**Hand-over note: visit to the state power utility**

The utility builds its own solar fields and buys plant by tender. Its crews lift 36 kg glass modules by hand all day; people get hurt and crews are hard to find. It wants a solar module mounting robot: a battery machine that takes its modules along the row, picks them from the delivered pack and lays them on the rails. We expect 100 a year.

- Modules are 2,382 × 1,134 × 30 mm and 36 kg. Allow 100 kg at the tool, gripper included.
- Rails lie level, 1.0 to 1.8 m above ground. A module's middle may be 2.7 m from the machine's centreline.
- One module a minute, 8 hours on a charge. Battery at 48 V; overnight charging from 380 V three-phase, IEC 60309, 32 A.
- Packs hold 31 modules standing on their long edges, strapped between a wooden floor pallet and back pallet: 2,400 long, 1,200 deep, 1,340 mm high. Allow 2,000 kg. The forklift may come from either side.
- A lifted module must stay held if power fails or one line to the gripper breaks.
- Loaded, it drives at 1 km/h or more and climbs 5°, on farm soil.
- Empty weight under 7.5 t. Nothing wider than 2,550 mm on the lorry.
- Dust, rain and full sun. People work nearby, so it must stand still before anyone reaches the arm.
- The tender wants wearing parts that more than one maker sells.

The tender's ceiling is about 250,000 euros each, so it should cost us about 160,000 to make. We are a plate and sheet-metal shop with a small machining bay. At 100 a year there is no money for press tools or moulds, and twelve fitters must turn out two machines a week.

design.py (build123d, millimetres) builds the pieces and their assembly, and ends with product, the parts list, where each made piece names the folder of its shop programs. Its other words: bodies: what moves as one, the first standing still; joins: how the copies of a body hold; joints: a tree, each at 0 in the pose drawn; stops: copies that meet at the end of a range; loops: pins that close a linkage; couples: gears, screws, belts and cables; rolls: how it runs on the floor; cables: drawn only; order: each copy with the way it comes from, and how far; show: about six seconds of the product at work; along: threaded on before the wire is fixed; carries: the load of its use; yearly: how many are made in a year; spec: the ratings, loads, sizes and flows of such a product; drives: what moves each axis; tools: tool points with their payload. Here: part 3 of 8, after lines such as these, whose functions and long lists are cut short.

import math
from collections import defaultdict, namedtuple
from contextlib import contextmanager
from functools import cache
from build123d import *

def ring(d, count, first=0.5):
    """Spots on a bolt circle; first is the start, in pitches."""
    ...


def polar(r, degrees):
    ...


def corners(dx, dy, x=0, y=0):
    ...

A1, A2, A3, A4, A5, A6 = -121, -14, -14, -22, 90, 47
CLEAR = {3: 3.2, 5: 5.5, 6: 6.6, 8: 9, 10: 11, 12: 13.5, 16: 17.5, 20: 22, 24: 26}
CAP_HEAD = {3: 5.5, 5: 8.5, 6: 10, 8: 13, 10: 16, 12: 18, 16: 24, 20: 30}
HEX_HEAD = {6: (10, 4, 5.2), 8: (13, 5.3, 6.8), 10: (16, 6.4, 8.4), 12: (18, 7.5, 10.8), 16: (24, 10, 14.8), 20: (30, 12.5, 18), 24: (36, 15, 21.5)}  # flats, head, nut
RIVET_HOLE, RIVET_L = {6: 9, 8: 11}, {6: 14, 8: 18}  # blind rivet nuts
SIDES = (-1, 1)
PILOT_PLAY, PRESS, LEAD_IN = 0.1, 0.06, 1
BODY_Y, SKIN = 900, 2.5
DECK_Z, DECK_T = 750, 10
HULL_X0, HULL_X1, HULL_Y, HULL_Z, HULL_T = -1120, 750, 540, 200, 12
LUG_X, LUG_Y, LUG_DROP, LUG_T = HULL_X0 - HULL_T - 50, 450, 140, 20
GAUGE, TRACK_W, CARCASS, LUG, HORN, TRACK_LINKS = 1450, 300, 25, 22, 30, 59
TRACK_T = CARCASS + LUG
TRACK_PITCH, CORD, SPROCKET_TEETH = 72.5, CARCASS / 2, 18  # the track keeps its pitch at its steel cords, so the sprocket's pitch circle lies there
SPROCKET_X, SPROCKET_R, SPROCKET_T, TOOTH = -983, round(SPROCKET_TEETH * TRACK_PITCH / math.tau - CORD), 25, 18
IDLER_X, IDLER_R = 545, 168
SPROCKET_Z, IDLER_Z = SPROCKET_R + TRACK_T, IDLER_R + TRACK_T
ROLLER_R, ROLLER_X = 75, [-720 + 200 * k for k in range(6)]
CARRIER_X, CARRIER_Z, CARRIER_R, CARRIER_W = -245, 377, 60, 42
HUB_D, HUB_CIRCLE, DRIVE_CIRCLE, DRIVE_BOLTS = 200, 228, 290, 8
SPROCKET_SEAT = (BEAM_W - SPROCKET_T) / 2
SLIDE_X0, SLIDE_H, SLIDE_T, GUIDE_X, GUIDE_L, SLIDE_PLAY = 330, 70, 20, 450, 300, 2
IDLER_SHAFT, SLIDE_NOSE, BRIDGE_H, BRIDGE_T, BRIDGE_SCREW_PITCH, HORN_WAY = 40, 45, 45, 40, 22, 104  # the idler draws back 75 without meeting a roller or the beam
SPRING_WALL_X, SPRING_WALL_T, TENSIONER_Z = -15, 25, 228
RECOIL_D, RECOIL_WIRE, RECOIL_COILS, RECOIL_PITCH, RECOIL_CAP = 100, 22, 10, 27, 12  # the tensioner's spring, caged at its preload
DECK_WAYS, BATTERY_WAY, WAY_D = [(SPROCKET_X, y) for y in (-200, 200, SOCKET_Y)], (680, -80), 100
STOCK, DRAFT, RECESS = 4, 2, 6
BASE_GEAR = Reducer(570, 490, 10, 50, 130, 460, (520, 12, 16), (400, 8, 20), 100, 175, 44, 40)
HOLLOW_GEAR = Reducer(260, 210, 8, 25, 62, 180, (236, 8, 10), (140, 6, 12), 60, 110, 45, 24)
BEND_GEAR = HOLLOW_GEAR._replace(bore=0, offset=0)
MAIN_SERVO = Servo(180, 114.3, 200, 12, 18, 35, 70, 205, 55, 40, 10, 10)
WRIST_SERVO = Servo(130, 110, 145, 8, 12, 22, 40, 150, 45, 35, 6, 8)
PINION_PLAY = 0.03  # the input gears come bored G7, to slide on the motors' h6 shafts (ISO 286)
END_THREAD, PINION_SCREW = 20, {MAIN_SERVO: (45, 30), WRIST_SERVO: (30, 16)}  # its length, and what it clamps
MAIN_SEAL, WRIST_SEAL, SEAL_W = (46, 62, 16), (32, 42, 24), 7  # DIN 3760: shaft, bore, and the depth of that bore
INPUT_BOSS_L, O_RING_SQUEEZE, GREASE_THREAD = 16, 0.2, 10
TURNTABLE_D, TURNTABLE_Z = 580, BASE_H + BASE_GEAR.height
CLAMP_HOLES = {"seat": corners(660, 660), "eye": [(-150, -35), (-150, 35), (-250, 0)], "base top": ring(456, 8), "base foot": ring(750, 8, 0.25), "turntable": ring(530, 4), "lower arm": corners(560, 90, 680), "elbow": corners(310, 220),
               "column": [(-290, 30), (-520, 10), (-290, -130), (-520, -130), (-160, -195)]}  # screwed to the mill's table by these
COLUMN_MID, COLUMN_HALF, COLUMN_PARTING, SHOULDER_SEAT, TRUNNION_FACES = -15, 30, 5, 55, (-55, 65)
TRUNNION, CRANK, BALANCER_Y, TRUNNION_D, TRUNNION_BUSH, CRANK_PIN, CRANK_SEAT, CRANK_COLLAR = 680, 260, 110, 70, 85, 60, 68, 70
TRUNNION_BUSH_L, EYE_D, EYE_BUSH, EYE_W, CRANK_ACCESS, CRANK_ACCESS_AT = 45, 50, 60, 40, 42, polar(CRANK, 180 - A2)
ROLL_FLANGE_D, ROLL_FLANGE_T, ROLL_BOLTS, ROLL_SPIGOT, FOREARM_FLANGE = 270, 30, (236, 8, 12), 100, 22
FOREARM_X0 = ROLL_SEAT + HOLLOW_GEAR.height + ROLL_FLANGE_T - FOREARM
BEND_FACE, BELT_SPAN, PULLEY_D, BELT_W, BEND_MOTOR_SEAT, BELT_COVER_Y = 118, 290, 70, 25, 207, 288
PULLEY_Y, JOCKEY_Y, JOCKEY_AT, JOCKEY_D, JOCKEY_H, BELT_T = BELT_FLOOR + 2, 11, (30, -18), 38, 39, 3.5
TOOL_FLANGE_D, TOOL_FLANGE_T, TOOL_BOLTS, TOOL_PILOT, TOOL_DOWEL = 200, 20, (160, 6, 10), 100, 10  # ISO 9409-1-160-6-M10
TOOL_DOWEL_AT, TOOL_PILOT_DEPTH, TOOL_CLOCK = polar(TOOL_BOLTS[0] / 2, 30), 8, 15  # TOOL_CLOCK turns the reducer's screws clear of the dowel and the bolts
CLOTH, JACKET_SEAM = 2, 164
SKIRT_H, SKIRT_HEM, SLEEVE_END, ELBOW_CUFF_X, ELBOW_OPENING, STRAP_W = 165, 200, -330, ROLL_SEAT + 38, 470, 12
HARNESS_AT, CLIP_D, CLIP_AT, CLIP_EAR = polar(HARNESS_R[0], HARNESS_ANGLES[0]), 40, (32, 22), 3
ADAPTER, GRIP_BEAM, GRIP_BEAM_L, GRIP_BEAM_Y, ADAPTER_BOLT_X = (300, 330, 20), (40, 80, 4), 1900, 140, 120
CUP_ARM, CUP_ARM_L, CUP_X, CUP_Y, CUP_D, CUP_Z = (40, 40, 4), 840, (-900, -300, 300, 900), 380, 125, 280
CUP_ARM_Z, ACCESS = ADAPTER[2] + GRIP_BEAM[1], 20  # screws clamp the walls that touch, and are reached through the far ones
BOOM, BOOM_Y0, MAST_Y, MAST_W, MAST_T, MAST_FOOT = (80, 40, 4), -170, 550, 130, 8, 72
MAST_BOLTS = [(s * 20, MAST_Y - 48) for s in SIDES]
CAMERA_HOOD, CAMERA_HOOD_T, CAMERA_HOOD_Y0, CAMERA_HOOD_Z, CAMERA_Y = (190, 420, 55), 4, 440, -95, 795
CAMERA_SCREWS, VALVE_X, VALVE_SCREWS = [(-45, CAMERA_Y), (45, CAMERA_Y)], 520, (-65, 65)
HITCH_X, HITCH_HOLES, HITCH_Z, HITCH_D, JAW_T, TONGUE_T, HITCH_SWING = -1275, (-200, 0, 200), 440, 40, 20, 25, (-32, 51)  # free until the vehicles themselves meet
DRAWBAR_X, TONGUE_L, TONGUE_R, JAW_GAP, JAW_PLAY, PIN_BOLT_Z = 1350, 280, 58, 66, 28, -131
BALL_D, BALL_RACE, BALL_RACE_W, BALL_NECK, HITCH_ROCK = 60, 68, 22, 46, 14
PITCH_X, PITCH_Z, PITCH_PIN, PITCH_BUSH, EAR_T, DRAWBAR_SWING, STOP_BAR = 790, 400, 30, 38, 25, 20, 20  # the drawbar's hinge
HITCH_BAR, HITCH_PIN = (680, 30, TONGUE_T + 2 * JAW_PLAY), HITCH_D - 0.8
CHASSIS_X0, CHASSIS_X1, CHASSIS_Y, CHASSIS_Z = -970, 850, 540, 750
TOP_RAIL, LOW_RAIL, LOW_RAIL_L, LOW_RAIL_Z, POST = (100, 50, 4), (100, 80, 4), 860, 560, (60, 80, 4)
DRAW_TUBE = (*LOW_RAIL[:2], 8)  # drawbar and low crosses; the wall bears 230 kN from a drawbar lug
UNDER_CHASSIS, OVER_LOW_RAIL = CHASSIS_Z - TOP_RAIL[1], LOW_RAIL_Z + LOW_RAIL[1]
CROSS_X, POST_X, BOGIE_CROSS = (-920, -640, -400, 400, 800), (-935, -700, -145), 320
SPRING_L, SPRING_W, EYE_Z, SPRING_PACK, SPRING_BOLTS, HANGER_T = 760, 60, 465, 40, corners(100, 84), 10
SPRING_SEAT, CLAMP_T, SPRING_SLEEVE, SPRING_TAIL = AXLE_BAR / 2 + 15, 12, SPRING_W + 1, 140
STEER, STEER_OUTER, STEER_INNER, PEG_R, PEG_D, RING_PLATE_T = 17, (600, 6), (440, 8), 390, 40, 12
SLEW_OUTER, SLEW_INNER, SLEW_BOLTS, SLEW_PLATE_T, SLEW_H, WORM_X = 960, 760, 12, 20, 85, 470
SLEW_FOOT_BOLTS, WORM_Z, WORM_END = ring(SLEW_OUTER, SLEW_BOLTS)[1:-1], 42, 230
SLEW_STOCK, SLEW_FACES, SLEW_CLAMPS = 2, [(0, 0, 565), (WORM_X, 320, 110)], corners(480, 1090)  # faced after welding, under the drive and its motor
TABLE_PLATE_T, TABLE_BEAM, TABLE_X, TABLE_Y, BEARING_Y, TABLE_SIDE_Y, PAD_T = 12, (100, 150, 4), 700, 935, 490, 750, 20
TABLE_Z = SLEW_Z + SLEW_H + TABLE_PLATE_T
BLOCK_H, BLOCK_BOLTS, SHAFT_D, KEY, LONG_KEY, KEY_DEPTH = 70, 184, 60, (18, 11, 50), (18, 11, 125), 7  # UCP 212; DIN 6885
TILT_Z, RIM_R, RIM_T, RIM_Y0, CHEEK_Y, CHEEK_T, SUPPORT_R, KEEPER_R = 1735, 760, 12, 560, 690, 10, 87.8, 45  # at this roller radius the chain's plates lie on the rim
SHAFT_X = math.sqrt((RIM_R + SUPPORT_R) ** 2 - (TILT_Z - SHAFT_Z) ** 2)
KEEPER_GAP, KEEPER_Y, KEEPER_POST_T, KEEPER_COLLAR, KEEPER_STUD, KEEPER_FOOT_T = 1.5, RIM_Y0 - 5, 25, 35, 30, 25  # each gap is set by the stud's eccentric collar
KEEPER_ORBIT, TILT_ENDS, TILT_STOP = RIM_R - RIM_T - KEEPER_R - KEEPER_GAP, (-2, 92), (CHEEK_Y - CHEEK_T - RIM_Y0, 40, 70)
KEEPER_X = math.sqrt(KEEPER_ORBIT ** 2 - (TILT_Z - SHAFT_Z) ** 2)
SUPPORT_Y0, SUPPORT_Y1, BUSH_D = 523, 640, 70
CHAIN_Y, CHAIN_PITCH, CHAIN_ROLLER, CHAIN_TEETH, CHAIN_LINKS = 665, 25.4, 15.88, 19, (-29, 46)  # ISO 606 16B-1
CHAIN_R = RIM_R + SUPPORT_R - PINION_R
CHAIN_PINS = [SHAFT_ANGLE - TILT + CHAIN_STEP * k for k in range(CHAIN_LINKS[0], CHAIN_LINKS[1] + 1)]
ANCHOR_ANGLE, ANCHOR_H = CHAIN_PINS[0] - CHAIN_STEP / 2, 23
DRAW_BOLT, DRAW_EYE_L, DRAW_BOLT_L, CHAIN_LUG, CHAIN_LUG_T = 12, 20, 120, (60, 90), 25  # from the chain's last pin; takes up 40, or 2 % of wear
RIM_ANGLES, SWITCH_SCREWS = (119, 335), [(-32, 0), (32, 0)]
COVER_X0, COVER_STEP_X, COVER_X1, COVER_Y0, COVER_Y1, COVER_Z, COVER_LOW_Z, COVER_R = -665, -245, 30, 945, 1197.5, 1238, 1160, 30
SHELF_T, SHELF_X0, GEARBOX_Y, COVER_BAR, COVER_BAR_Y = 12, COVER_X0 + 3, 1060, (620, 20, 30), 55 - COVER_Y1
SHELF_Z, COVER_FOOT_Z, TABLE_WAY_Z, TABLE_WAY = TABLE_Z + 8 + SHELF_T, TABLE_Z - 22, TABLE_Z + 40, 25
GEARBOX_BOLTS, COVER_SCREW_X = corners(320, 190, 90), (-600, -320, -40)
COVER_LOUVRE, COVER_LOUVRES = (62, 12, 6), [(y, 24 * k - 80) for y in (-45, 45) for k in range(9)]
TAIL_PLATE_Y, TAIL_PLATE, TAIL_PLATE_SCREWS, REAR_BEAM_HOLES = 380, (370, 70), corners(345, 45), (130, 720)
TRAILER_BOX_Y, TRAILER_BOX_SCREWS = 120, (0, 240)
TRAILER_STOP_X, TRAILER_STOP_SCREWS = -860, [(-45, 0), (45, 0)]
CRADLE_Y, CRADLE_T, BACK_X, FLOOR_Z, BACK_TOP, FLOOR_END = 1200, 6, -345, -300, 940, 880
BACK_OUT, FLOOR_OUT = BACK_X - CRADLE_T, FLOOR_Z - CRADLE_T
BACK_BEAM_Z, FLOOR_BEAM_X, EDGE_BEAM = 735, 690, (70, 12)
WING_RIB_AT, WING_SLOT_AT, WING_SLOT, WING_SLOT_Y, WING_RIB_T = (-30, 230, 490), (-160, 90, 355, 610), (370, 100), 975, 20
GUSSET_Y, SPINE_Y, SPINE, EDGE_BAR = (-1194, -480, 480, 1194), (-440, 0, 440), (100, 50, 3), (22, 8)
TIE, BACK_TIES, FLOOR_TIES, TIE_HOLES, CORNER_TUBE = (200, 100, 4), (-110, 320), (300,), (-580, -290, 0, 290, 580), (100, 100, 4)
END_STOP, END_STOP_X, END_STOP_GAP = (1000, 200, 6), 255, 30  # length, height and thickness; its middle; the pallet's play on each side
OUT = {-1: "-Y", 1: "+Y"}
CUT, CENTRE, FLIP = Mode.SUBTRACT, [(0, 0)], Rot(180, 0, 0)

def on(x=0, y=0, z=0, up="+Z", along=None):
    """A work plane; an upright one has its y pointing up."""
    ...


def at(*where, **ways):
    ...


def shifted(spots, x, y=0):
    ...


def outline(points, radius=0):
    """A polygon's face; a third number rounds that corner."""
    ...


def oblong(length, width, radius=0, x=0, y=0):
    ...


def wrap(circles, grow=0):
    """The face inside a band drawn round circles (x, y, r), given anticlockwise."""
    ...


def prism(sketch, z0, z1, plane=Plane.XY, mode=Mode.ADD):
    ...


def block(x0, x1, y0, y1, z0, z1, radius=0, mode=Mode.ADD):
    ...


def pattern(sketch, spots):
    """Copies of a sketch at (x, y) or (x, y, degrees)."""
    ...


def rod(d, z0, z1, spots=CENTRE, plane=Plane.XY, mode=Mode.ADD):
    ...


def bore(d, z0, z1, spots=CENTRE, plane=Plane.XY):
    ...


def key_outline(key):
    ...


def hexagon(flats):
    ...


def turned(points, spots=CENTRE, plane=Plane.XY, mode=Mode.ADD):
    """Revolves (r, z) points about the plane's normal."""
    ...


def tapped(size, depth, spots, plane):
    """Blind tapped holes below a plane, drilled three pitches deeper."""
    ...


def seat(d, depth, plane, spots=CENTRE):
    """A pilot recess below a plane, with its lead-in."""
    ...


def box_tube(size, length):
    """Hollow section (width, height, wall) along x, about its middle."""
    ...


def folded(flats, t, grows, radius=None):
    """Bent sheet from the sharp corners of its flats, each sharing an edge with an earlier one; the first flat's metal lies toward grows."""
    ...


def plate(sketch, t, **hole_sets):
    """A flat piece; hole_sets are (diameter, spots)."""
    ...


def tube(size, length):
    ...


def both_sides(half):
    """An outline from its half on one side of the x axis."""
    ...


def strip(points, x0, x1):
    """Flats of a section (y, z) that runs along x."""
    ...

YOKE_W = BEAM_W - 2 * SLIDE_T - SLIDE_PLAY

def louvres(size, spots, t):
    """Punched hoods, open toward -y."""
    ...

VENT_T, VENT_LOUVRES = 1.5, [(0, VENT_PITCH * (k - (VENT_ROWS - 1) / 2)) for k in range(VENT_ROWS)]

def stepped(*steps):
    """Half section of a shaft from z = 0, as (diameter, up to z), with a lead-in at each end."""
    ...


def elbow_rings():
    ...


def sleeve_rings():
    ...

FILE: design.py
def mouth(rings, x):
    """The (y, z) outline of a pouch where it is cut off at x."""
    cuts = [a + (b - a) * ((x - a.X) / (b.X - a.X)) for points in rings for a, b in zip(points, points[1:] + points[:1]) if (a.X - x) * (b.X - x) < 0]
    return sorted(((p.Y, p.Z) for p in cuts), key=lambda p: math.atan2(p[1], p[0]))


def make_skirt_cuff():
    return plate(wrap([(0, 0, 325)]), CLOTH, neck=(TURNTABLE_D, CENTRE))


def make_elbow_cuff():
    return plate(outline(mouth(elbow_rings(), ELBOW_CUFF_X)), CLOTH, neck=(HOLLOW_GEAR.pilot, [(0, JACKET_SEAM)]))


def make_sleeve_cuff():
    return plate(outline(both_sides(mouth(sleeve_rings(), FOREARM_X0))), CLOTH, neck=(ROLL_FLANGE_D, CENTRE))


# Gripper

ADAPTER_BOLTS, BOOM_BOLTS = corners(2 * ADAPTER_BOLT_X, 2 * GRIP_BEAM_Y), [(0, s * GRIP_BEAM_Y) for s in SIDES]


def adapter_outline():
    return oblong(*ADAPTER[:2], 20) - wrap([(0, 0, HOLLOW_GEAR.bore / 2)]) - pattern(wrap([(0, 0, ACCESS / 2)]), BOOM_BOLTS)


def make_flange_adapter():
    with BuildPart() as part:
        add(plate(adapter_outline(), ADAPTER[2], flange=(CLEAR[TOOL_BOLTS[2]], ring(*TOOL_BOLTS[:2], 0)), dowel=(TOOL_DOWEL, [TOOL_DOWEL_AT]), beams=(8, ADAPTER_BOLTS)))
        seat(TOOL_PILOT, TOOL_PILOT_DEPTH, on(up="-Z"))
    return part.part


SPIGOT_L, SPIGOT_BORE = 2 * TOOL_PILOT_DEPTH - 0.5, 70
SPIGOT_RING = [(SPIGOT_BORE / 2, 0), *stepped((TOOL_PILOT - 0.06, SPIGOT_L))[1:-1], (SPIGOT_BORE / 2, SPIGOT_L)]


def make_spigot_ring():
    """Centres the adapter in the tool flange's ISO 9409-1 recess."""
    with BuildPart() as part:
        turned(SPIGOT_RING)
    return part.part


def wall_holes(spots, z):
    """Screw holes in the tube's wall at z, and access holes opposite."""
    bore(CLEAR[8], 0, z, spots)
    bore(ACCESS, 0, -z, spots)


def make_gripper_beam():
    half = GRIP_BEAM[1] / 2
    with BuildPart() as part:
        box_tube(GRIP_BEAM, GRIP_BEAM_L)
        wall_holes([(x, 0) for x in (*CUP_X, 0)], half)
        wall_holes([(s * ADAPTER_BOLT_X, 0) for s in SIDES], -half)
        bore(RIVET_HOLE[6], 0, half, [(VALVE_X + x, 0) for x in VALVE_SCREWS])
    return part.part


def make_cup_arm():
    half = CUP_ARM[1] / 2
    with BuildPart() as part:
        box_tube(CUP_ARM, CUP_ARM_L)
        wall_holes([(s * GRIP_BEAM_Y, 0) for s in SIDES], -half)
        bore(16.5, -half, half, [(s * CUP_Y, 0) for s in SIDES])
    return part.part


BOOM_MID = (BOOM_Y0 + MAST_Y) / 2


def make_camera_boom():
    with BuildPart() as part:
        box_tube(BOOM, MAST_Y - BOOM_Y0)
        wall_holes([(y - BOOM_MID, x) for x, y in BOOM_BOLTS + MAST_BOLTS], -BOOM[1] / 2)
    return part.part


MAST_HEAD_SCREWS = [(s * 45, MAST_Y + 44) for s in SIDES]


def make_camera_mast():
    top = CAMERA_HOOD_Z - CUP_ARM_Z + MAST_T
    with BuildPart() as part:
        folded(strip([(-MAST_FOOT, 0), (0, 0), (0, top), (MAST_FOOT, top)], -MAST_W / 2, MAST_W / 2), MAST_T, "-Z")
        prism(pattern(oblong(75, 16, 7.5), [(0, top * f, 30) for f in (0.32, 0.68)]), -10, 10, Plane.XZ, CUT)
        bore(36, -10, 10, [(s * MAST_W / 2, top * f) for s in SIDES for f in (0.3, 0.7)], Plane.XZ)
        bore(CLEAR[8], -MAST_T, 0, shifted(MAST_BOLTS, 0, -MAST_Y))
        bore(CLEAR[8], top - MAST_T, top, shifted(MAST_HEAD_SCREWS, 0, -MAST_Y))
    return part.part


def make_camera_hood():
    half, (_, length, depth) = CAMERA_HOOD[0] / 2, CAMERA_HOOD
    a, b, c, d = (-half, 0, 0), (half, 0, 0), (half, length, 0), (-half, length, 0)
    skirts = [[p, q, (q[0], length - 3, 0.1), (q[0], length - 3, depth), (q[0], 0, depth)] for p, q in ((a, d), (b, c))]
    with BuildPart() as part:
        folded([[a, b, c, d], *skirts, [c, d, (-half, length, depth - 15), (half, length, depth - 15)]], CAMERA_HOOD_T, "-Z")
        prism(pattern(oblong(44, 16, 7), [(50 + 80 * k, 32) for k in range(5)]), -2 * half, 2 * half, Plane.YZ, CUT)
        bore(CLEAR[8], -CAMERA_HOOD_T, 0, shifted(MAST_HEAD_SCREWS, 0, -CAMERA_HOOD_Y0))
        bore(CLEAR[6], -CAMERA_HOOD_T, 0, shifted(CAMERA_SCREWS, 0, -CAMERA_HOOD_Y0))
    return part.part


# Trailer chassis and bogie

CROSS_L = 2 * CHASSIS_Y - TOP_RAIL[0]


def make_top_rail():
    with BuildPart() as part:
        box_tube(TOP_RAIL, CHASSIS_X1 - CHASSIS_X0)
        bore(RIVET_HOLE[6], -TOP_RAIL[0], 0, shifted(TRAILER_STOP_SCREWS, TRAILER_STOP_X - (CHASSIS_X0 + CHASSIS_X1) / 2), Plane.XZ)
    return part.part


def make_cross_rail():
    with BuildPart() as part:
        box_tube(TOP_RAIL, CROSS_L)
        bore(RIVET_HOLE[8], -TOP_RAIL[1] / 2, 0, [(y, 0) for y in TRAILER_BOX_SCREWS])
    return part.part


def make_low_rail():
    return tube(LOW_RAIL, LOW_RAIL_L)


def make_low_cross():
    return tube(DRAW_TUBE, CROSS_L)


def make_post():
    return tube(POST, UNDER_CHASSIS - OVER_LOW_RAIL)


def make_tail_arch():
    half, height = CHASSIS_Y + TOP_RAIL[0] / 2, CHASSIS_Z - LOW_RAIL_Z
    side = [(half, height, 8), (half, 0), (half - 110, 0), (half - 240, height - 45, 60)]
    return plate(outline(side + [(-y, *rest) for y, *rest in side[::-1]]), HANGER_T, vents=(12, [(s * (half - 90), height - 60) for s in SIDES]))


def hanger(slot):
    top = LOW_RAIL_Z - EYE_Z
    return plate(outline([(-38, top), (-38, -38, 38), (38, -38, 38), (38, top)]) - wrap([(x, 0, 8.3) for x in slot]), HANGER_T)


def make_spring_hanger():
    return hanger([0])


def make_slotted_hanger():
    return hanger([-7, 7])


def make_spring_clamp():
    return plate(oblong(136, 120, 12), CLAMP_T, bolts=(CLEAR[12], SPRING_BOLTS))


def octagon(x, y, cut):
    return outline(both_sides([(-x, cut - y), (cut - x, -y), (x - cut, -y), (x, cut - y)]))


def slew_outline():
    return octagon(530, CHASSIS_Y + 30, 260) - wrap([(0, 0, 400)])


def make_slew_plate():
    top = SLEW_PLATE_T + SLEW_STOCK
    with BuildPart() as part:
        prism(slew_outline(), 0, top)
        for x, y, r in SLEW_FACES:
            bore(2 * r, SLEW_PLATE_T, top, [(x, y)])
        bore(16, 0, top, SLEW_FOOT_BOLTS)
        bore(CLEAR[8], 0, top, SLEW_CLAMPS)
    return part.part


def make_chassis_lug():
    return plate(outline([(-45, 0), (45, 0), (45, 85, 20), (-45, 85, 20)]), LUG_T, eye=(24, [(0, 50)]))


def make_steering_plate():
    return plate(octagon(280, CHASSIS_Y + 30, 100), RING_PLATE_T, middle=(380, CENTRE), bolts=(12, ring(*STEER_INNER)))


def make_steering_peg():
    with BuildPart() as part:
        rod(PEG_D, 0, UNDER_CHASSIS - RING_PLATE_T - OVER_LOW_RAIL)
    return part.part


def make_bogie_plate():
    with BuildPart() as part:
        prism(octagon(BOGIE_CROSS + 35, 440, 120), 0, RING_PLATE_T)
        bore(490, 0, RING_PLATE_T)
        bore(12, 0, RING_PLATE_T, ring(*STEER_OUTER))
        with BuildSketch():  # its ends stop the steering
            SlotArc(Edge.make_three_point_arc(*[polar(PEG_R, 90 + k * (STEER - 0.1)) for k in (-1, 0, 1)]), PEG_D + 2)
        extrude(amount=RING_PLATE_T, mode=CUT)
    return part.part


DRAWBAR_ENDS, PITCH_LUG_Y = (PITCH_X + 45, DRAWBAR_X - 115), LOW_RAIL[0] / 2 + EAR_T + 0.5


def make_drawbar():
    return tube(DRAW_TUBE, DRAWBAR_ENDS[1] - DRAWBAR_ENDS[0])


def ear_outline():
    half = LOW_RAIL[1] / 2
    return outline(both_sides([(-half, -half, 30), (170, -half, 10)]))


def make_drawbar_ear():
    with BuildPart() as part:
        prism(ear_outline(), 0, EAR_T)
        seat(PITCH_BUSH, EAR_T, on(z=EAR_T))
    return part.part


CHAIN_EYE, STOP_BAR_AT = (50, 120), Vector(65, (LOW_RAIL[1] + STOP_BAR) / 2).rotate(Axis.Z, DRAWBAR_SWING)


def lug_outline():
    top = LOW_RAIL_Z - PITCH_Z
    return outline([(-40, -40, 30), (40, -95, 15), (85, -70, 15), (85, top), (-15, top), (-40, top - 25)]) - wrap([(*CHAIN_EYE, 12)])


def make_drawbar_lug():
    with BuildPart() as part:
        prism(lug_outline(), 0, LUG_T)
        seat(PITCH_PIN, LUG_T, on(z=LUG_T))
    return part.part


def make_stop_bar():
    with BuildPart() as part:
        rod(STOP_BAR, -PITCH_LUG_Y, PITCH_LUG_Y, plane=Plane.YZ)
    return part.part


def tongue_outline():
    """Round about the pin, so that it clears the hitch bar at any swing."""
    return oblong(TONGUE_L, 2 * TONGUE_R, x=-TONGUE_L / 2) + wrap([(0, 0, TONGUE_R)]) - wrap([(0, 0, HITCH_D / 2)])


def make_towing_eye():
    with BuildPart() as part:
        prism(tongue_outline(), 0, TONGUE_T)
        seat(BALL_RACE, TONGUE_T, on(z=TONGUE_T))
        bore(CLEAR[8], 0, TONGUE_T, CLAMP_HOLES["eye"])
    return part.part


# Slewing table

def make_table_plate():
    return plate(octagon(440, BEARING_Y + 35, 180), TABLE_PLATE_T, middle=(660, CENTRE), bolts=(CLEAR[16], ring(SLEW_INNER, SLEW_BOLTS)))

def make_table_beam():
    with BuildPart() as part:
        box_tube(TABLE_BEAM, 2 * (TABLE_X - TABLE_BEAM[0]))
        bore(TABLE_WAY, -TABLE_BEAM[0], TABLE_BEAM[0], [(0, TABLE_WAY_Z - TABLE_Z - TABLE_BEAM[1] / 2)], Plane.XZ)  # cable way
        bore(RIVET_HOLE[6], 0, TABLE_BEAM[1], SWITCH_SCREWS)
    return part.part


def make_front_beam():
    return tube(TABLE_BEAM, 2 * TABLE_SIDE_Y + TABLE_BEAM[0])


def make_rear_beam():
    with BuildPart() as part:
        box_tube(TABLE_BEAM, 2 * TABLE_Y)
        for s in SIDES:
            bore(RIVET_HOLE[6], 0, TABLE_BEAM[0], shifted(TAIL_PLATE_SCREWS, s * TAIL_PLATE_Y), Plane.XZ)
            bore(12, 0, TABLE_BEAM[0], [(s * y, 0) for y in REAR_BEAM_HOLES], Plane.XZ)
    return part.part


def make_beam_cap():
    return plate(oblong(*TABLE_BEAM[:2], 8), TABLE_BEAM[2])


def make_tail_plate():
    return plate(oblong(*TAIL_PLATE, 4), SKIN, screws=(CLEAR[6], TAIL_PLATE_SCREWS))


BLOCK_X = (-SHAFT_X, SHAFT_X, -KEEPER_X, KEEPER_X)


def make_bearing_pad():
    return plate(oblong(2 * TABLE_X - 10, 80), PAD_T, bolts=(16, [(x + s * BLOCK_BOLTS / 2, 0) for x in BLOCK_X for s in SIDES]))


def make_gearbox_shelf():
    inner, outer, rear = -TABLE_SIDE_Y - TABLE_BEAM[0] / 2, -COVER_Y1, TABLE_BEAM[0] - TABLE_X
    shape = [(SHELF_X0, outer, 25), (COVER_X1 - 5, outer, 25), (COVER_X1 - 5, inner), (rear, inner), (rear, -TABLE_Y - 4), (SHELF_X0, -TABLE_Y - 4)]
    return plate(Pos(SHAFT_X, GEARBOX_Y) * outline(shape), SHELF_T, bolts=(12, GEARBOX_BOLTS))


def make_cover_bar():
    with BuildPart() as part:
        Box(*COVER_BAR)
        tapped(6, 14, [(x - COVER_SCREW_X[1], 0) for x in COVER_SCREW_X], on(z=-COVER_BAR[2] / 2, up="-Z"))
    return part.part


COVER_RETURN, COVER_VENT_Y, COVER_DEPTH = 70, 40, COVER_Y1 - COVER_Y0


def drive_cover(end, top):
    """Top, face and turned-under foot of a cover; its origin is the foot of the seam between the two."""
    z = top - COVER_FOOT_Z
    with BuildPart() as part:
        folded(strip([(COVER_RETURN, 0), (0, 0), (0, z), (COVER_DEPTH, z)], 0, end - COVER_STEP_X), SKIN, "-Z", COVER_R)
        bore(CLEAR[6], -SKIN, 0, [(x - COVER_STEP_X, COVER_BAR_Y + COVER_Y1) for x in COVER_SCREW_X])
    return part.part


def cover_end(top, depth, t):
    """Closes a cover's section, out to its skin."""
    z, r = top - COVER_FOOT_Z + SKIN, COVER_R + SKIN
    return plate(outline([(-SKIN, -SKIN, r), (depth, -SKIN), (depth, z), (-SKIN, z, r)]), t)


def make_gear_cover():
    return drive_cover(COVER_X0, COVER_Z)


def make_motor_cover():
    return drive_cover(COVER_X1, COVER_LOW_Z)


def make_gear_cover_end():
    return cover_end(COVER_Z, COVER_VENT_Y, VENT_T)


def make_motor_cover_end():
    return cover_end(COVER_LOW_Z, COVER_DEPTH, SKIN)


def make_cover_step():
    return plate(outline([(0, 0), (COVER_DEPTH, 0), (COVER_DEPTH, COVER_Z - COVER_LOW_Z - SKIN), (0, COVER_Z - COVER_LOW_Z - SKIN, COVER_R)]), SKIN)


def make_cover_vent():
    with BuildPart() as part:
        prism(oblong(COVER_DEPTH - COVER_VENT_Y, COVER_Z - COVER_FOOT_Z + 2 * SKIN), 0, VENT_T)
        louvres(COVER_LOUVRE, COVER_LOUVRES, VENT_T)
    return part.part


SHAFT_END, DRIVE_END, PINION_KEY_Y = 770, GEARBOX_Y + 95, CHAIN_Y + 8
KEYWAYS = [(-GEARBOX_Y, LONG_KEY), (-PINION_KEY_Y, KEY), (PINION_KEY_Y, KEY)]


def make_drive_shaft():
    with BuildPart() as part:
        rod(SHAFT_D, -DRIVE_END, SHAFT_END, plane=Plane.YZ)
        for x, key in KEYWAYS:
            prism(Pos(x, 0) * key_outline(key), SHAFT_D / 2 - KEY_DEPTH, SHAFT_D, mode=CUT)
    return part.part


def make_idle_shaft():
    with BuildPart() as part:
        rod(SHAFT_D, -SUPPORT_Y1 - 30, SUPPORT_Y1 + 30, plane=Plane.YZ)
    return part.part


SUPPORT_L, SUPPORT_RIB = SUPPORT_Y1 - SUPPORT_Y0 - 1, RIM_Y0 - SUPPORT_Y0 - 2
SUPPORT_ROLLER = [(BUSH_D / 2, 1), (BUSH_D / 2 + 1, 0), (42, 0), (43, 1), (43, SUPPORT_RIB - 11), (SUPPORT_R + 6, SUPPORT_RIB - 11), (SUPPORT_R + 6, SUPPORT_RIB), (SUPPORT_R, SUPPORT_RIB),
                  (SUPPORT_R, SUPPORT_L - 2), (SUPPORT_R - 2, SUPPORT_L), (BUSH_D / 2 + 1, SUPPORT_L), (BUSH_D / 2, SUPPORT_L - 1)]


def make_support_roller():
    with BuildPart() as part:
        turned(SUPPORT_ROLLER)
    return part.part


def keeper_outline():
    foot = KEEPER_FOOT_T - BLOCK_H
    return outline([(-55, foot), (55, foot), (55, 50, 50), (-55, 50, 50)])


def make_keeper_post():
    """About the stud."""
    with BuildPart() as part:
        prism(keeper_outline(), 0, KEEPER_POST_T)
        seat(KEEPER_COLLAR, KEEPER_POST_T, on(z=KEEPER_POST_T))
    return part.part


def make_keeper_foot():
    width = KEEPER_Y - BEARING_Y + 40
    return plate(oblong(BLOCK_BOLTS + 56, width, 12, y=width / 2 - 40), KEEPER_FOOT_T, bolts=(CLEAR[16], [(s * BLOCK_BOLTS / 2, 0) for s in SIDES]))


# Cradle

DOG_SCREWS = [(x, -630) for x in (-150, 150)]


def make_cheek():
    with BuildPart() as part:
        rod(2 * (RIM_R - RIM_T), 0, CHEEK_T)
        block(BACK_OUT, RIM_R, FLOOR_OUT, RIM_R, 0, CHEEK_T, mode=CUT)
        bore(8, 0, CHEEK_T, DOG_SCREWS + [(z, x) for x, z in DOG_SCREWS])
        prism(oblong(18, 50, 8.5, -686, 173), 0, CHEEK_T, mode=CUT)
        prism(pattern(oblong(100, 16, 7.5), [(BACK_OUT - 65, z + WING_RIB_T + 6) for z in WING_RIB_AT]), 0, CHEEK_T, mode=CUT)
    return part.part


def make_rim():
    with BuildPart() as part:
        with BuildSketch(Plane.XZ.rotated((0, 0, RIM_ANGLES[0]))):
            add(oblong(RIM_T, CHEEK_Y - RIM_Y0, x=RIM_R - RIM_T / 2))
        revolve(axis=Axis.Z, revolution_arc=RIM_ANGLES[1] - RIM_ANGLES[0])
        bore(12, RIM_R - 2 * RIM_T, RIM_R + 1, [(0, s * (CHAIN_Y - RIM_Y)) for s in SIDES], Plane.YZ.rotated((0, 0, ANCHOR_ANGLE)))
    return part.part


RIM_Y = (RIM_Y0 + CHEEK_Y) / 2
CHAIN_END = Rot(0, 0, CHAIN_PINS[-1]) * at(CHAIN_R, up="+Y", along="+X")  # z runs along the draw bolt


def make_chain_lug():
    """About the chain's last pin; the draw bolt runs along y."""
    near, far = CHAIN_LUG
    with BuildPart() as part:
        prism(outline([(-30, near), (16, near, 4), (16, far, 4), (-30, far)]) - wrap([(-CHAIN_R, 0, RIM_R)]), -CHAIN_LUG_T / 2, CHAIN_LUG_T / 2)
        bore(CLEAR[DRAW_BOLT], -far, -near, plane=Plane.XZ)
    return part.part


def make_switch_dog():
    return plate(outline([(-185, 25), (-170, -30), (-110, -75), (110, -75), (170, -30), (185, 25)], 8) - oblong(190, 16, 7, y=-40), 6, screws=(CLEAR[8], shifted(DOG_SCREWS, 0, -DOG_SCREWS[0][1])))


def make_tilt_stop():
    with BuildPart() as part:
        Box(*TILT_STOP)
    return part.part


def make_back_plate():
    with BuildPart() as part:
        block(-CRADLE_Y, CRADLE_Y, FLOOR_OUT, BACK_TOP, 0, CRADLE_T)
        prism(pattern(oblong(*WING_SLOT, 35), [(s * WING_SLOT_Y, z) for s in SIDES for z in WING_SLOT_AT]), 0, CRADLE_T, mode=CUT)
        prism(oblong(800, 50, 20, y=BACK_TOP - 45), 0, CRADLE_T, mode=CUT)
        prism(pattern(oblong(60, 110, 28), [(s * 300, 540) for s in SIDES]), 0, CRADLE_T, mode=CUT)
    return part.part


def make_floor_plate():
    with BuildPart() as part:
        block(BACK_X, FLOOR_END, -CRADLE_Y, CRADLE_Y, 0, CRADLE_T)
        prism(pattern(oblong(*WING_SLOT[::-1], 35), [(x, s * WING_SLOT_Y) for s in SIDES for x in WING_SLOT_AT]), 0, CRADLE_T, mode=CUT)
    return part.part


def make_corner_tube():
    return tube(CORNER_TUBE, 2 * CRADLE_Y)


def make_cross_tie():
    with BuildPart() as part:
        box_tube(TIE, 2 * (CHEEK_Y - CHEEK_T))
        bore(25, 0, TIE[0], [(y, 0) for y in TIE_HOLES], Plane.XZ)
    return part.part


SPINE_ENDS = (BACK_TIES[1] + TIE[1] / 2, BACK_BEAM_Z)


def make_spine():
    return tube(SPINE, SPINE_ENDS[1] - SPINE_ENDS[0])


def make_edge_beam():
    return plate(oblong(2 * CRADLE_Y, EDGE_BEAM[0]), EDGE_BEAM[1], straps=(18, [(s * y, 0) for s in SIDES for y in (860, 1020)]))


def make_edge_bar():
    return plate(oblong(FLOOR_BEAM_X - BACK_X, EDGE_BAR[0]), EDGE_BAR[1])


def make_wing_rib():
    span = CRADLE_Y - EDGE_BAR[1] - CHEEK_Y
    return plate(outline([(0, 0), (span, 0), (span, EDGE_BAR[0]), (30, 100, 20), (0, 100)]), WING_RIB_T)


def make_end_stop():
    """From the floor's edge outward and up; keeps unstrapped modules from sliding out sideways."""
    length, height, t = END_STOP
    with BuildPart() as part:
        folded(strip([(0, 0), (END_STOP_GAP, 0), (END_STOP_GAP, height)], -length / 2, length / 2), t, "-Z")
    return part.part


def make_gusset():
    length = FLOOR_END - FLOOR_BEAM_X - EDGE_BEAM[1]
    return plate(outline([(0, 0), (length, 0), (length, 10), (0, EDGE_BEAM[0])]), EDGE_BEAM[1])


# Bought: fasteners

def cap_screw(d, length):
    with BuildPart() as part:
        turned([(0, -length), (d / 2, -length), (d / 2, 0), (CAP_HEAD[d] / 2, 0), (CAP_HEAD[d] / 2, d), (0, d)])
        prism(hexagon(0.85 * d), 0.45 * d, d, mode=CUT)
    return part.part


def hex_bolt(d, length):
    with BuildPart() as part:
        rod(d, -length, 0)
        prism(hexagon(HEX_HEAD[d][0]), 0, HEX_HEAD[d][1])
    return part.part


def button_screw(d, length):
    with BuildPart() as part:
        turned([(0, -length), (d / 2, -length), (d / 2, 0), (0.875 * d, 0), (0.875 * d, 0.12 * d), (0.4 * d, 0.55 * d), (0, 0.55 * d)])
        prism(hexagon(0.65 * d), 0.22 * d, d, mode=CUT)
    return part.part


def set_screw(d, length):
    with BuildPart() as part:
        rod(d, -length, 0)
        prism(hexagon(d / 2), -d / 2, 0, mode=CUT)
    return part.part


def nut(d, flats=None, height=None):
    with BuildPart() as part:
        prism(hexagon(flats or HEX_HEAD[d][0]), 0, height or HEX_HEAD[d][2])
        bore(d, 0, 2 * d)
    return part.part


def sleeve(d, inner, length):
    with BuildPart() as part:
        turned([(inner / 2, 0), (d / 2, 0), (d / 2, length), (inner / 2, length)])
    return part.part


def lock_nut(d):
    flats, _, height = HEX_HEAD[d]
    with BuildPart() as part:
        add(nut(d))
        turned([(d / 2, height), (0.47 * flats, height), (0.4 * flats, height + 0.3 * d), (d / 2, height + 0.3 * d)])
    return part.part


def rivet_nut(d):
    """Without its thin head and the bulge that setting raises behind the wall"""
    with BuildPart() as part:
        rod(RIVET_HOLE[d], -RIVET_L[d], 0)
        bore(d, -RIVET_L[d], 0)
    return part.part


def grommet(d, wall, inner):
    r = d / 2
    with BuildPart() as part:
        turned([(inner / 2, -2), (r + 2, -2), (r + 2, 0), (r, 0), (r, wall), (r + 2, wall), (r + 2, wall + 2), (inner / 2, wall + 2)])
    return part.part


def membrane(leads):
    """A membrane across a way in the deck, pierced for its cables."""
    r = (WAY_D - 1) / 2
    with BuildPart() as part:
        turned([(r - 3, -2), (r + 2, -2), (r + 2, 0), (r, 0), (r, DECK_T), (r + 2, DECK_T), (r + 2, DECK_T + 2), (0, DECK_T + 2), (0, DECK_T), (r - 3, DECK_T)])
        for d, across in leads:
            bore(d, 0, DECK_T + 2, [(0, across)])
    return part.part


def strap(d):
    return sleeve(d + 2 * CLOTH, d, STRAP_W)


def zip_fastener(pouch, end=None):
    """Runs round a pouch's rim, as far as the plane at which the pouch ends."""
    with BuildPart() as part:
        prism(wrap(pouch[0], 4) - wrap(pouch[0]), 0, 6)
        if end:
            split(bisect_by=end)
    return part.part


def make_harness_clip():
    """About its screw; the harness runs along x."""
    with BuildPart() as part:
        block(-10, 10, -10, CLIP_AT[0], 0, CLIP_EAR)
        rod(CLIP_D + 3.8, -10, 10, [CLIP_AT], Plane.YZ)
        bore(CLIP_D, -10, 10, [CLIP_AT], Plane.YZ)
        bore(CLEAR[8], 0, CLIP_EAR)
    return part.part


def parallel_key(key):
    return plate(key_outline(key), key[1])


def dowel(d, length):
    with BuildPart() as part:
        turned(stepped((d, length)))
    return part.part


# Bought: servo motors, from the flange face with the shaft toward -z, and reducers, from the seat of the case

def servo_outline(servo):
    """A square, its corners cut back to clear the flange screws."""
    half = servo.square / 2
    return octagon(half, half, 2 * half - (servo.circle / 2 - CAP_HEAD[servo.bolt] / 2 - 3) * math.sqrt(2))


@cache
def servo_stator(servo):
    with BuildPart() as part:
        prism(oblong(servo.square, servo.square, servo.square / 10), 0, servo.flange)
        prism(servo_outline(servo), servo.flange, servo.stack)
        rod(servo.pilot - PILOT_PLAY, -4, 0)
        bore(CLEAR[servo.bolt], 0, servo.flange, ring(servo.circle, 4))
        bore(servo.shaft + 0.1, -4, servo.stack)
        bore(0.55 * servo.square + 1, 25, servo.stack - 20)
    return part.part


@cache
def servo_rotor(servo):
    with BuildPart() as part:
        turned(stepped((servo.shaft, servo.nose + servo.stack + servo.brake + 10)), plane=on(z=-servo.nose))
        rod(0.55 * servo.square, 25.3, servo.stack - 20.3)
        block(0, servo.shaft / 2 + 2.5, -servo.key / 2, servo.key / 2, -servo.nose, -12)
        bore(servo.end, -servo.nose, END_THREAD - servo.nose)
    return part.part


def keyed_bore(servo, z0, z1, play=0):
    bore(servo.shaft + play, z0, z1)
    block(0, servo.shaft / 2 + 2.7, -servo.key / 2, servo.key / 2, z0, z1, mode=CUT)


def pinion_bore(servo):
    """Slides over the key, stops on the shaft's end, and is drawn against it by a sunk screw, bedded in sealant and threadlocked."""
    floor = -servo.nose - PINION_SCREW[servo][1]
    keyed_bore(servo, -servo.nose, 0, PINION_PLAY)
    seat(servo.shaft + PINION_PLAY, 2 * LEAD_IN, on(z=-8))
    bore(CLEAR[servo.end], floor, 0)
    bore(CAP_HEAD[servo.end] + 2, floor - 30, floor)


@cache
def servo_brake(servo):
    with BuildPart() as part:
        prism(servo_outline(servo), servo.stack, servo.stack + servo.brake)
        bore(servo.shaft + 0.6, 0, servo.stack + servo.brake)
    return part.part


@cache
def servo_encoder(servo):
    """The encoder's cap, with the sockets for power and feedback."""
    foot = servo.stack + servo.brake
    with BuildPart() as part:
        rod(0.75 * servo.square, foot, foot + servo.encoder - 12)
        rod(22, foot, foot + servo.encoder, [(s * 0.22 * servo.square, 0) for s in SIDES])
        bore(servo.shaft + 0.6, foot, foot + 11)
    return part.part


def race(gear):
    """Half section of the face on which a reducer's output runs in its case."""
    r = gear.offset - gear.pinion / 2 - 1 if gear is HOLLOW_GEAR else gear.pilot / 2 - 6
    return [(gear.out / 2 - PILOT_PLAY, 0), (r, 0), (r, 0.6 * gear.height), (gear.out / 2 - PILOT_PLAY, 0.6 * gear.height)]


def ring_seat(gear):
    """Bore, cord and place of the O-ring that shuts a reducer's grease in: round the pinion on A1's output, on a wrist reducer's input boss, or on the spigot."""
    cord = 2 if gear is HOLLOW_GEAR else 3
    depth = cord * (1 - O_RING_SQUEEZE)
    if gear is BASE_GEAR:
        return 58, cord, at(0, gear.offset, gear.height - depth + cord / 2)
    if gear is HOLLOW_GEAR:
        return WRIST_SEAL[1] - 2 * depth, cord, at(gear.offset, 0, 3.5 - INPUT_BOSS_L)
    return gear.pilot - 2 * depth, cord, at(z=-gear.spigot / 2)


def ring_groove(gear):
    d, cord, place = ring_seat(gear)
    half = cord / 2 if gear is BASE_GEAR else 0.7 * cord
    turned([(d / 2, -half), (d / 2 + 1.4 * cord, -half), (d / 2 + 1.4 * cord, half), (d / 2, half)], plane=Plane(place), mode=CUT)


def o_ring(gear):
    d, cord, _ = ring_seat(gear)
    with BuildPart() as part:
        Torus((d + cord) / 2, cord / 2)
    return part.part


def shaft_seal(shaft, d, _):
    """Its back lies on z = 0, and its lip looks toward the grease."""
    r, rim = shaft / 2, (d + PRESS) / 2
    with BuildPart() as part:
        turned([(r + 0.5, 0), (rim, 0), (rim, SEAL_W), (rim - 1.5, SEAL_W), (rim - 1.5, 2), (r + 2, 2), (r + 2, SEAL_W - 1), (r + 0.8, SEAL_W - 1), (r - 0.2, SEAL_W - 2)])
    return part.part


def grease_ports(gear):
    """In the rim of the case, opposite each other: one fills, one drains."""
    return [at(0, s * gear.d / 2, gear.flange / 2, OUT[s]) for s in SIDES]


def make_grease_nipple():
    with BuildPart() as part:
        rod(GREASE_THREAD, -6, 0)
        prism(hexagon(11), 0, 4)
        turned([(0, 4), (2.5, 4), (2.5, 7), (3.25, 8.5), (2, 11), (0, 11)])
    return part.part


def make_drain_plug():
    with BuildPart() as part:
        rod(GREASE_THREAD, -8, 0)
        rod(14, 0, 3)
        prism(hexagon(5), -2, 3, mode=CUT)
    return part.part


@cache
def reducer_case(gear):
    r, inner, top = (gear.pilot - PILOT_PLAY) / 2, gear.out / 2 + 0.2, gear.height - RECESS - 2
    groove = [(inner, 0.6 * gear.height + 0.2), (race(gear)[1][0] + 0.2, 0.6 * gear.height + 0.2), (race(gear)[1][0] + 0.2, -0.2), (inner, -0.2)]
    with BuildPart() as part:
        turned([(inner, -gear.spigot), (r, -gear.spigot), (r, 0), (gear.d / 2, 0), (gear.d / 2, gear.flange), (r, gear.flange), (r, top), (inner, top), *groove])
        bore(CLEAR[gear.case_bolts[2]], 0, gear.flange, ring(*gear.case_bolts[:2]))
        if gear is HOLLOW_GEAR:
            turned(stepped((WRIST_SEAL[1] - PILOT_PLAY, INPUT_BOSS_L)), plane=on(gear.offset, up="-Z"))
            bore(2 * groove[1][0], -0.2, 0)
            bore(gear.pinion + 0.4, 0, 21, [(gear.offset, 0)])
            bore(WRIST_SEAL[0] + 1, -INPUT_BOSS_L, 0, [(gear.offset, 0)])
        if gear is not BEND_GEAR:
            ring_groove(gear)
        for port in map(Plane, grease_ports(gear)):
            bore(GREASE_THREAD, -GREASE_THREAD, 0, plane=port)
            bore(5, inner - gear.d / 2, 0, plane=port)
    return part.part


@cache
def reducer_output(gear):
    circle, count, size = gear.out_bolts
    inner, r = (gear.bore or gear.pinion + 6.4 * (gear.pinion > 30) + 0.4 * (gear.pinion < 30)) / 2, race(gear)[0][0]
    with BuildPart() as part:
        turned([(inner, 0), *race(gear)[1:], (r, gear.height), (inner, gear.height)])
        bore(size, gear.height - 2 * size, gear.height, ring(circle, count))
        if gear is BASE_GEAR:
            bore(gear.pinion + 6.4, 40, gear.height, [(0, gear.offset)])
            ring_groove(gear)
        if not gear.bore:
            rod(2 * inner, gear.height - 10, gear.height)
    return part.part


@cache
def main_input_gear():
    with BuildPart() as part:
        turned(stepped((MAIN_SEAL[0], 72)), plane=on(z=-80))
        rod(BASE_GEAR.pinion, -120, -80)
        pinion_bore(MAIN_SERVO)
    return part.part


@cache
def wrist_input_gear():
    with BuildPart() as part:
        turned(stepped((WRIST_SEAL[0], HOLLOW_GEAR.wall - 8.5)), plane=on(z=0.5 - HOLLOW_GEAR.wall))
        rod(HOLLOW_GEAR.pinion, -HOLLOW_GEAR.wall - 20, -8)
        pinion_bore(WRIST_SERVO)
    return part.part


def make_bend_input_shaft():
    with BuildPart() as part:
        rod(BEND_GEAR.pinion, -BEND_GEAR.wall - 2, 40)
        rod(WRIST_SERVO.shaft, -BEND_GEAR.wall - 31, 0)
        block(0, WRIST_SERVO.shaft / 2 + 2.5, -3, 3, -BEND_GEAR.wall - 31, -BEND_GEAR.wall - 4)
    return part.part


def make_pulley():
    r = PULLEY_D / 2
    with BuildPart() as part:
        turned([(0, 0), (r + 4, 0), (r + 4, 1.5), (r, 1.5), (r, BELT_W + 2.5), (r + 4, BELT_W + 2.5), (r + 4, BELT_W + 4), (0, BELT_W + 4)])
        keyed_bore(WRIST_SERVO, 0, 40)
    return part.part


def belt_face(grow):
    """What the belt runs round: both pulleys, with one span pressed in by the jockey."""
    apart, left, jockey = PULLEY_D / 2 + BELT_T + JOCKEY_D / 2, Vector(-BELT_SPAN, 0), Vector(-BELT_SPAN / 2, JOCKEY_Y)
    dip, r = math.degrees(math.asin(apart / jockey.length) - math.atan2(JOCKEY_Y, BELT_SPAN / 2)), PULLEY_D / 2 + grow
    wheels = ((Vector(), r, (-90, 0, 90 + dip)), (jockey, apart - r, (dip - 90, -90, -90 - dip)), (left, r, (90 - dip, 180, 270)))
    arcs = [Edge.make_three_point_arc(*[centre + Vector(polar(radius, a)) for a in angles]) for centre, radius, angles in wheels]
    return Face(Wire([edge for a, b in zip(arcs, arcs[1:] + arcs[:1]) for edge in (a, Edge.make_line(a @ 1, b @ 0))]))


def make_timing_belt():
    return plate(belt_face(BELT_T - 0.02) - belt_face(0.05), BELT_W)


def make_jockey_arm():
    with BuildPart() as part:
        rod(20, 0, JOCKEY_H)
        prism(wrap([(0, 0, 10), (*JOCKEY_AT, 10)]), JOCKEY_H - 8, JOCKEY_H)
        turned([(0, 3), (9, 3), (9, 6), (6, 6), (6, JOCKEY_H), (0, JOCKEY_H)], [JOCKEY_AT])
        bore(CLEAR[8], 0, JOCKEY_H)
    return part.part


def make_jockey_pulley():
    with BuildPart() as part:
        turned([(9.1, 3), (JOCKEY_D / 2, 3), (JOCKEY_D / 2, JOCKEY_H - 8.2), (6.05, JOCKEY_H - 8.2), (6.05, 6.2), (9.1, 6.2)])
    return part.part


def make_shaft_coupling():
    with BuildPart() as part:
        rod(38, 0, 62)
        keyed_bore(WRIST_SERVO, 0, 62)
    return part.part


# A2 draws the rod out by 287 at most, which drives 0.33 l of oil against 2 l of gas; the piston's cushion stops an overrun at 93 degrees.
PISTON_X, BALANCER_STROKE, BALANCER_BORE, BALANCER_ROD = -45, 320, 50, 32
BALANCER_ANGLE = math.degrees(math.atan2(CRANK * math.sin(math.radians(A2)), TRUNNION - CRANK * math.cos(math.radians(A2))))
BALANCER_OUT = math.hypot(CRANK * math.sin(math.radians(A2)), TRUNNION - CRANK * math.cos(math.radians(A2))) - (TRUNNION - CRANK)
TRUNNION_ENDS = (TRUNNION_FACES[1] - BALANCER_Y + 0.2, TRUNNION_FACES[0] - BALANCER_Y - 0.2)


def make_balancer_cylinder():
    with BuildPart() as part:
        rod(76, -70, 345, plane=Plane.YZ)
        rod(86, -45, 215, [(s * 78, 0) for s in SIDES], Plane.YZ)
        rod(TRUNNION_BUSH - 1, TRUNNION_ENDS[0], 0)
        turned(stepped((TRUNNION_D - 0.1, -TRUNNION_ENDS[1])), plane=on(z=TRUNNION_ENDS[1]))
        bore(BALANCER_BORE, PISTON_X - 1, PISTON_X + 30 + BALANCER_STROKE, plane=Plane.YZ)
        bore(BALANCER_ROD + 0.1, 0, 360, plane=Plane.YZ)
        bore(16, TRUNNION_ENDS[1], TRUNNION_ENDS[1] + 36)
    return part.part


def make_balancer_rod():
    eye = [(TRUNNION - CRANK, 0)]
    with BuildPart() as part:
        rod(BALANCER_BORE - 0.1, PISTON_X, PISTON_X + 30, plane=Plane.YZ)
        rod(BALANCER_ROD, PISTON_X, eye[0][0], plane=Plane.YZ)
        rod(EYE_BUSH + 26, -EYE_W / 2, EYE_W / 2, eye)
        bore(EYE_BUSH, -EYE_W, EYE_W, eye)
    return part.part


# Bought: undercarriage

def make_rubber_track():
    wheels = [(0, 0, SPROCKET_R), (IDLER_X - SPROCKET_X, IDLER_Z - SPROCKET_Z, IDLER_R), (CARRIER_X - SPROCKET_X, CARRIER_Z - SPROCKET_Z, CARRIER_R)]
    path, half = wrap(wheels, CORD).outer_wire(), TRACK_W / 2
    start, middle = path.param_at_point((-SPROCKET_R - CORD, 0, 0)), Vector(600, 0)

    def links(phase):
        spots = []
        for k in range(TRACK_LINKS):
            u = (start + (k + phase) / TRACK_LINKS) % 1
            p, n = path.position_at(u), path.tangent_at(u).cross(Vector(0, 0, 1))
            n *= math.copysign(1, n.dot(p - middle))
            spots.append((p.X - CORD * n.X, p.Y - CORD * n.Y, math.degrees(math.atan2(n.Y, n.X))))
        return spots

    lug, horn = outline(both_sides([(CARCASS - 4, -24), (TRACK_T - 1, -15), (TRACK_T, -3)])), outline(both_sides([(-HORN, -6), (6, -16)]))
    with BuildPart() as part:
        prism(wrap(wheels, CARCASS) - wrap(wheels), -half, half)
        for phase, z0, z1 in ((0.5, -half, -18), (0, 18, half)):
            prism(pattern(lug, links(phase)), z0, z1)
        for z in (-44, 23):
            prism(pattern(horn, links(0.5)), z, z + 21)
        prism(pattern(oblong(2 * CARCASS + 20, 42), links(0)), -15, 15, mode=CUT)
    return part.part


def make_track_motor():
    """Spindle of the hub drive, with its motor and brake; z runs outward from the drive plate."""
    with BuildPart() as part:
        turned([(0, -330), (70, -330), (70, -270), (86, -270), (86, -HULL_T), (HUB_D / 2, -HULL_T), (HUB_D / 2, 0), (DRIVE_CIRCLE / 2 + 15, 0), (DRIVE_CIRCLE / 2 + 15, 18), (70, 18), (70, 60), (82, 60), (82, 140),
                (15.1, 140), (15.1, -50), (45.5, -50), (45.5, -240), (0, -240)])
        bore(CLEAR[12], 0, 18, ring(DRIVE_CIRCLE, DRIVE_BOLTS))
    return part.part


def make_track_rotor():
    with BuildPart() as part:
        turned([(0, -239.7), (45, -239.7), (45, -50.3), (15, -50.3), (15, 200), (0, 200)])
    return part.part


def make_track_hub():
    with BuildPart() as part:
        turned([(70.2, 20), (HUB_D / 2, 20), (HUB_D / 2, SPROCKET_SEAT - 22), (128, SPROCKET_SEAT - 22), (128, SPROCKET_SEAT), (HUB_D / 2, SPROCKET_SEAT), (HUB_D / 2, 245), (45, 245), (45, 254), (0, 254),
                (0, 201), (15.5, 201), (15.5, 140.2), (82.2, 140.2), (82.2, 59.8), (70.2, 59.8)])
        bore(12, SPROCKET_SEAT - 22, SPROCKET_SEAT, ring(HUB_CIRCLE, DRIVE_BOLTS))
        prism(pattern(hexagon(13), ring(170, 10)), 245, 251)
        prism(pattern(hexagon(19), [(0, 0), (65, 0)]), 245, 259)
    return part.part


def spindle(d, length, thread):
    """A roller's dead shaft, with its thrust collar."""
    with BuildPart() as part:
        turned(stepped((d, length)), plane=on(z=-length / 2))
        rod(d + 12, -10, 10)
        for s in SIDES:
            bore(thread, *sorted((s * length / 2, s * (length / 2 - 2.2 * thread))))
    return part.part


def roller(d, half):
    """A wheel that runs on such a shaft, from the half of its outside."""
    inside = [(d / 2 + 0.1, half[-1][1]), (d / 2 + 0.1, 10.2), (d / 2 + 6.1, 10.2)]
    with BuildPart() as part:
        turned(both_sides(half + inside))
    return part.part


def make_track_roller():
    return roller(40, [(40, 48), (ROLLER_R, 48), (ROLLER_R, 85), (32, 85), (32, 105)])


def make_carrier_roller():
    return roller(24, [(CARRIER_R, 20)])


def make_idler():
    return roller(40, [(IDLER_R - 0.1, 20), (IDLER_R - 22, 20), (IDLER_R - 22, 9), (45, 9), (45, YOKE_W / 2 - 1)])


def make_idler_shaft():
    length = YOKE_W + 2 * SLIDE_T - 2
    with BuildPart() as part:
        turned(stepped((IDLER_SHAFT - 0.05, length)), plane=on(z=-length / 2))
        rod(IDLER_SHAFT + 12, -10, 10)
    return part.part


def make_tensioner():
    length, outer, inner = SLIDE_X0 - SPRING_WALL_X, RECOIL_D / 2, RECOIL_D / 2 - RECOIL_WIRE
    starts = [length - RECOIL_CAP - RECOIL_WIRE - RECOIL_PITCH * k for k in reversed(range(RECOIL_COILS))]
    coils = [point for z in starts for point in ((inner, z), (outer, z), (outer, z + RECOIL_WIRE), (inner, z + RECOIL_WIRE))]
    with BuildPart() as part:
        turned([(0, -SPRING_WALL_T), (15, -SPRING_WALL_T), (15, 0), (32, 0), (32, starts[0]), *coils[1:-2], (outer, length), (10, length), (10, length + SLIDE_T), (0, length + SLIDE_T)])
    return part.part


def make_hitch_pin():
    with BuildPart() as part:
        turned([(0, PIN_BOLT_Z - 25), (12, PIN_BOLT_Z - 25), (HITCH_PIN / 2, PIN_BOLT_Z - 11), (HITCH_PIN / 2, 0), (30, 0), (30, 14), (14, 14), (14, 70), (0, 70)])
        rod(26, -55, 55, [(0, 75)], Plane.XZ)
        bore(CLEAR[8], -30, 30, [(0, PIN_BOLT_Z)], Plane.XZ)
    return part.part


def make_hitch_ball():
    half = TONGUE_T / 2 + JAW_PLAY - 0.25
    with BuildPart() as part:
        Sphere(BALL_D / 2 - 0.05)
        rod(BALL_NECK, -half, half)
        bore(HITCH_D, -half, half)
    return part.part


def make_hitch_race():
    with BuildPart() as part:
        rod(BALL_RACE + PRESS, -BALL_RACE_W / 2, BALL_RACE_W / 2)
        Sphere(BALL_D / 2 + 0.05, mode=CUT)
    return part.part


PITCH_GRIP = 2 * (PITCH_LUG_Y + LUG_T)


def make_drawbar_bolt():
    with BuildPart() as part:
        turned(stepped((24, 38), (PITCH_PIN - PILOT_PLAY, PITCH_GRIP + 38)), plane=on(z=-PITCH_GRIP - 36))
        prism(hexagon(46), 0, 16)
    return part.part


def make_safety_hook():
    """A clevis hook, about its pin."""
    with BuildPart() as part:
        prism(wrap([(0, 0, 30), (0, -60, 48)]) - wrap([(0, -26, 12), (0, -60, 28)]), -10, 10)
        rod(64, -34, 34, plane=Plane.YZ)
        prism(wrap([(0, -118, 18), (0, -200, 46)]) - wrap([(0, -198, 22), (45, -140, 14)]), -9, 9)
        block(-10.5, 10.5, -40, 40, -40, 40, mode=CUT)
        for d, x0, x1 in ((36, -40, 0), (40, 0, 40), (60, 34, 50)):
            bore(d, x0, x1, plane=Plane.YZ)
    return part.part


# Bought: supply, controls, sensors and vacuum

PLUG_ROWS = {"Distribution box": [14], "Inverter": [3], "Arm controller": [9], "Vision computer": [7, 1], "Vehicle controller": [11, 4], "Safety controller": [10, 7], "Charger": [2, 1],
             "Track controller": [3], "Vacuum tank": [3]}
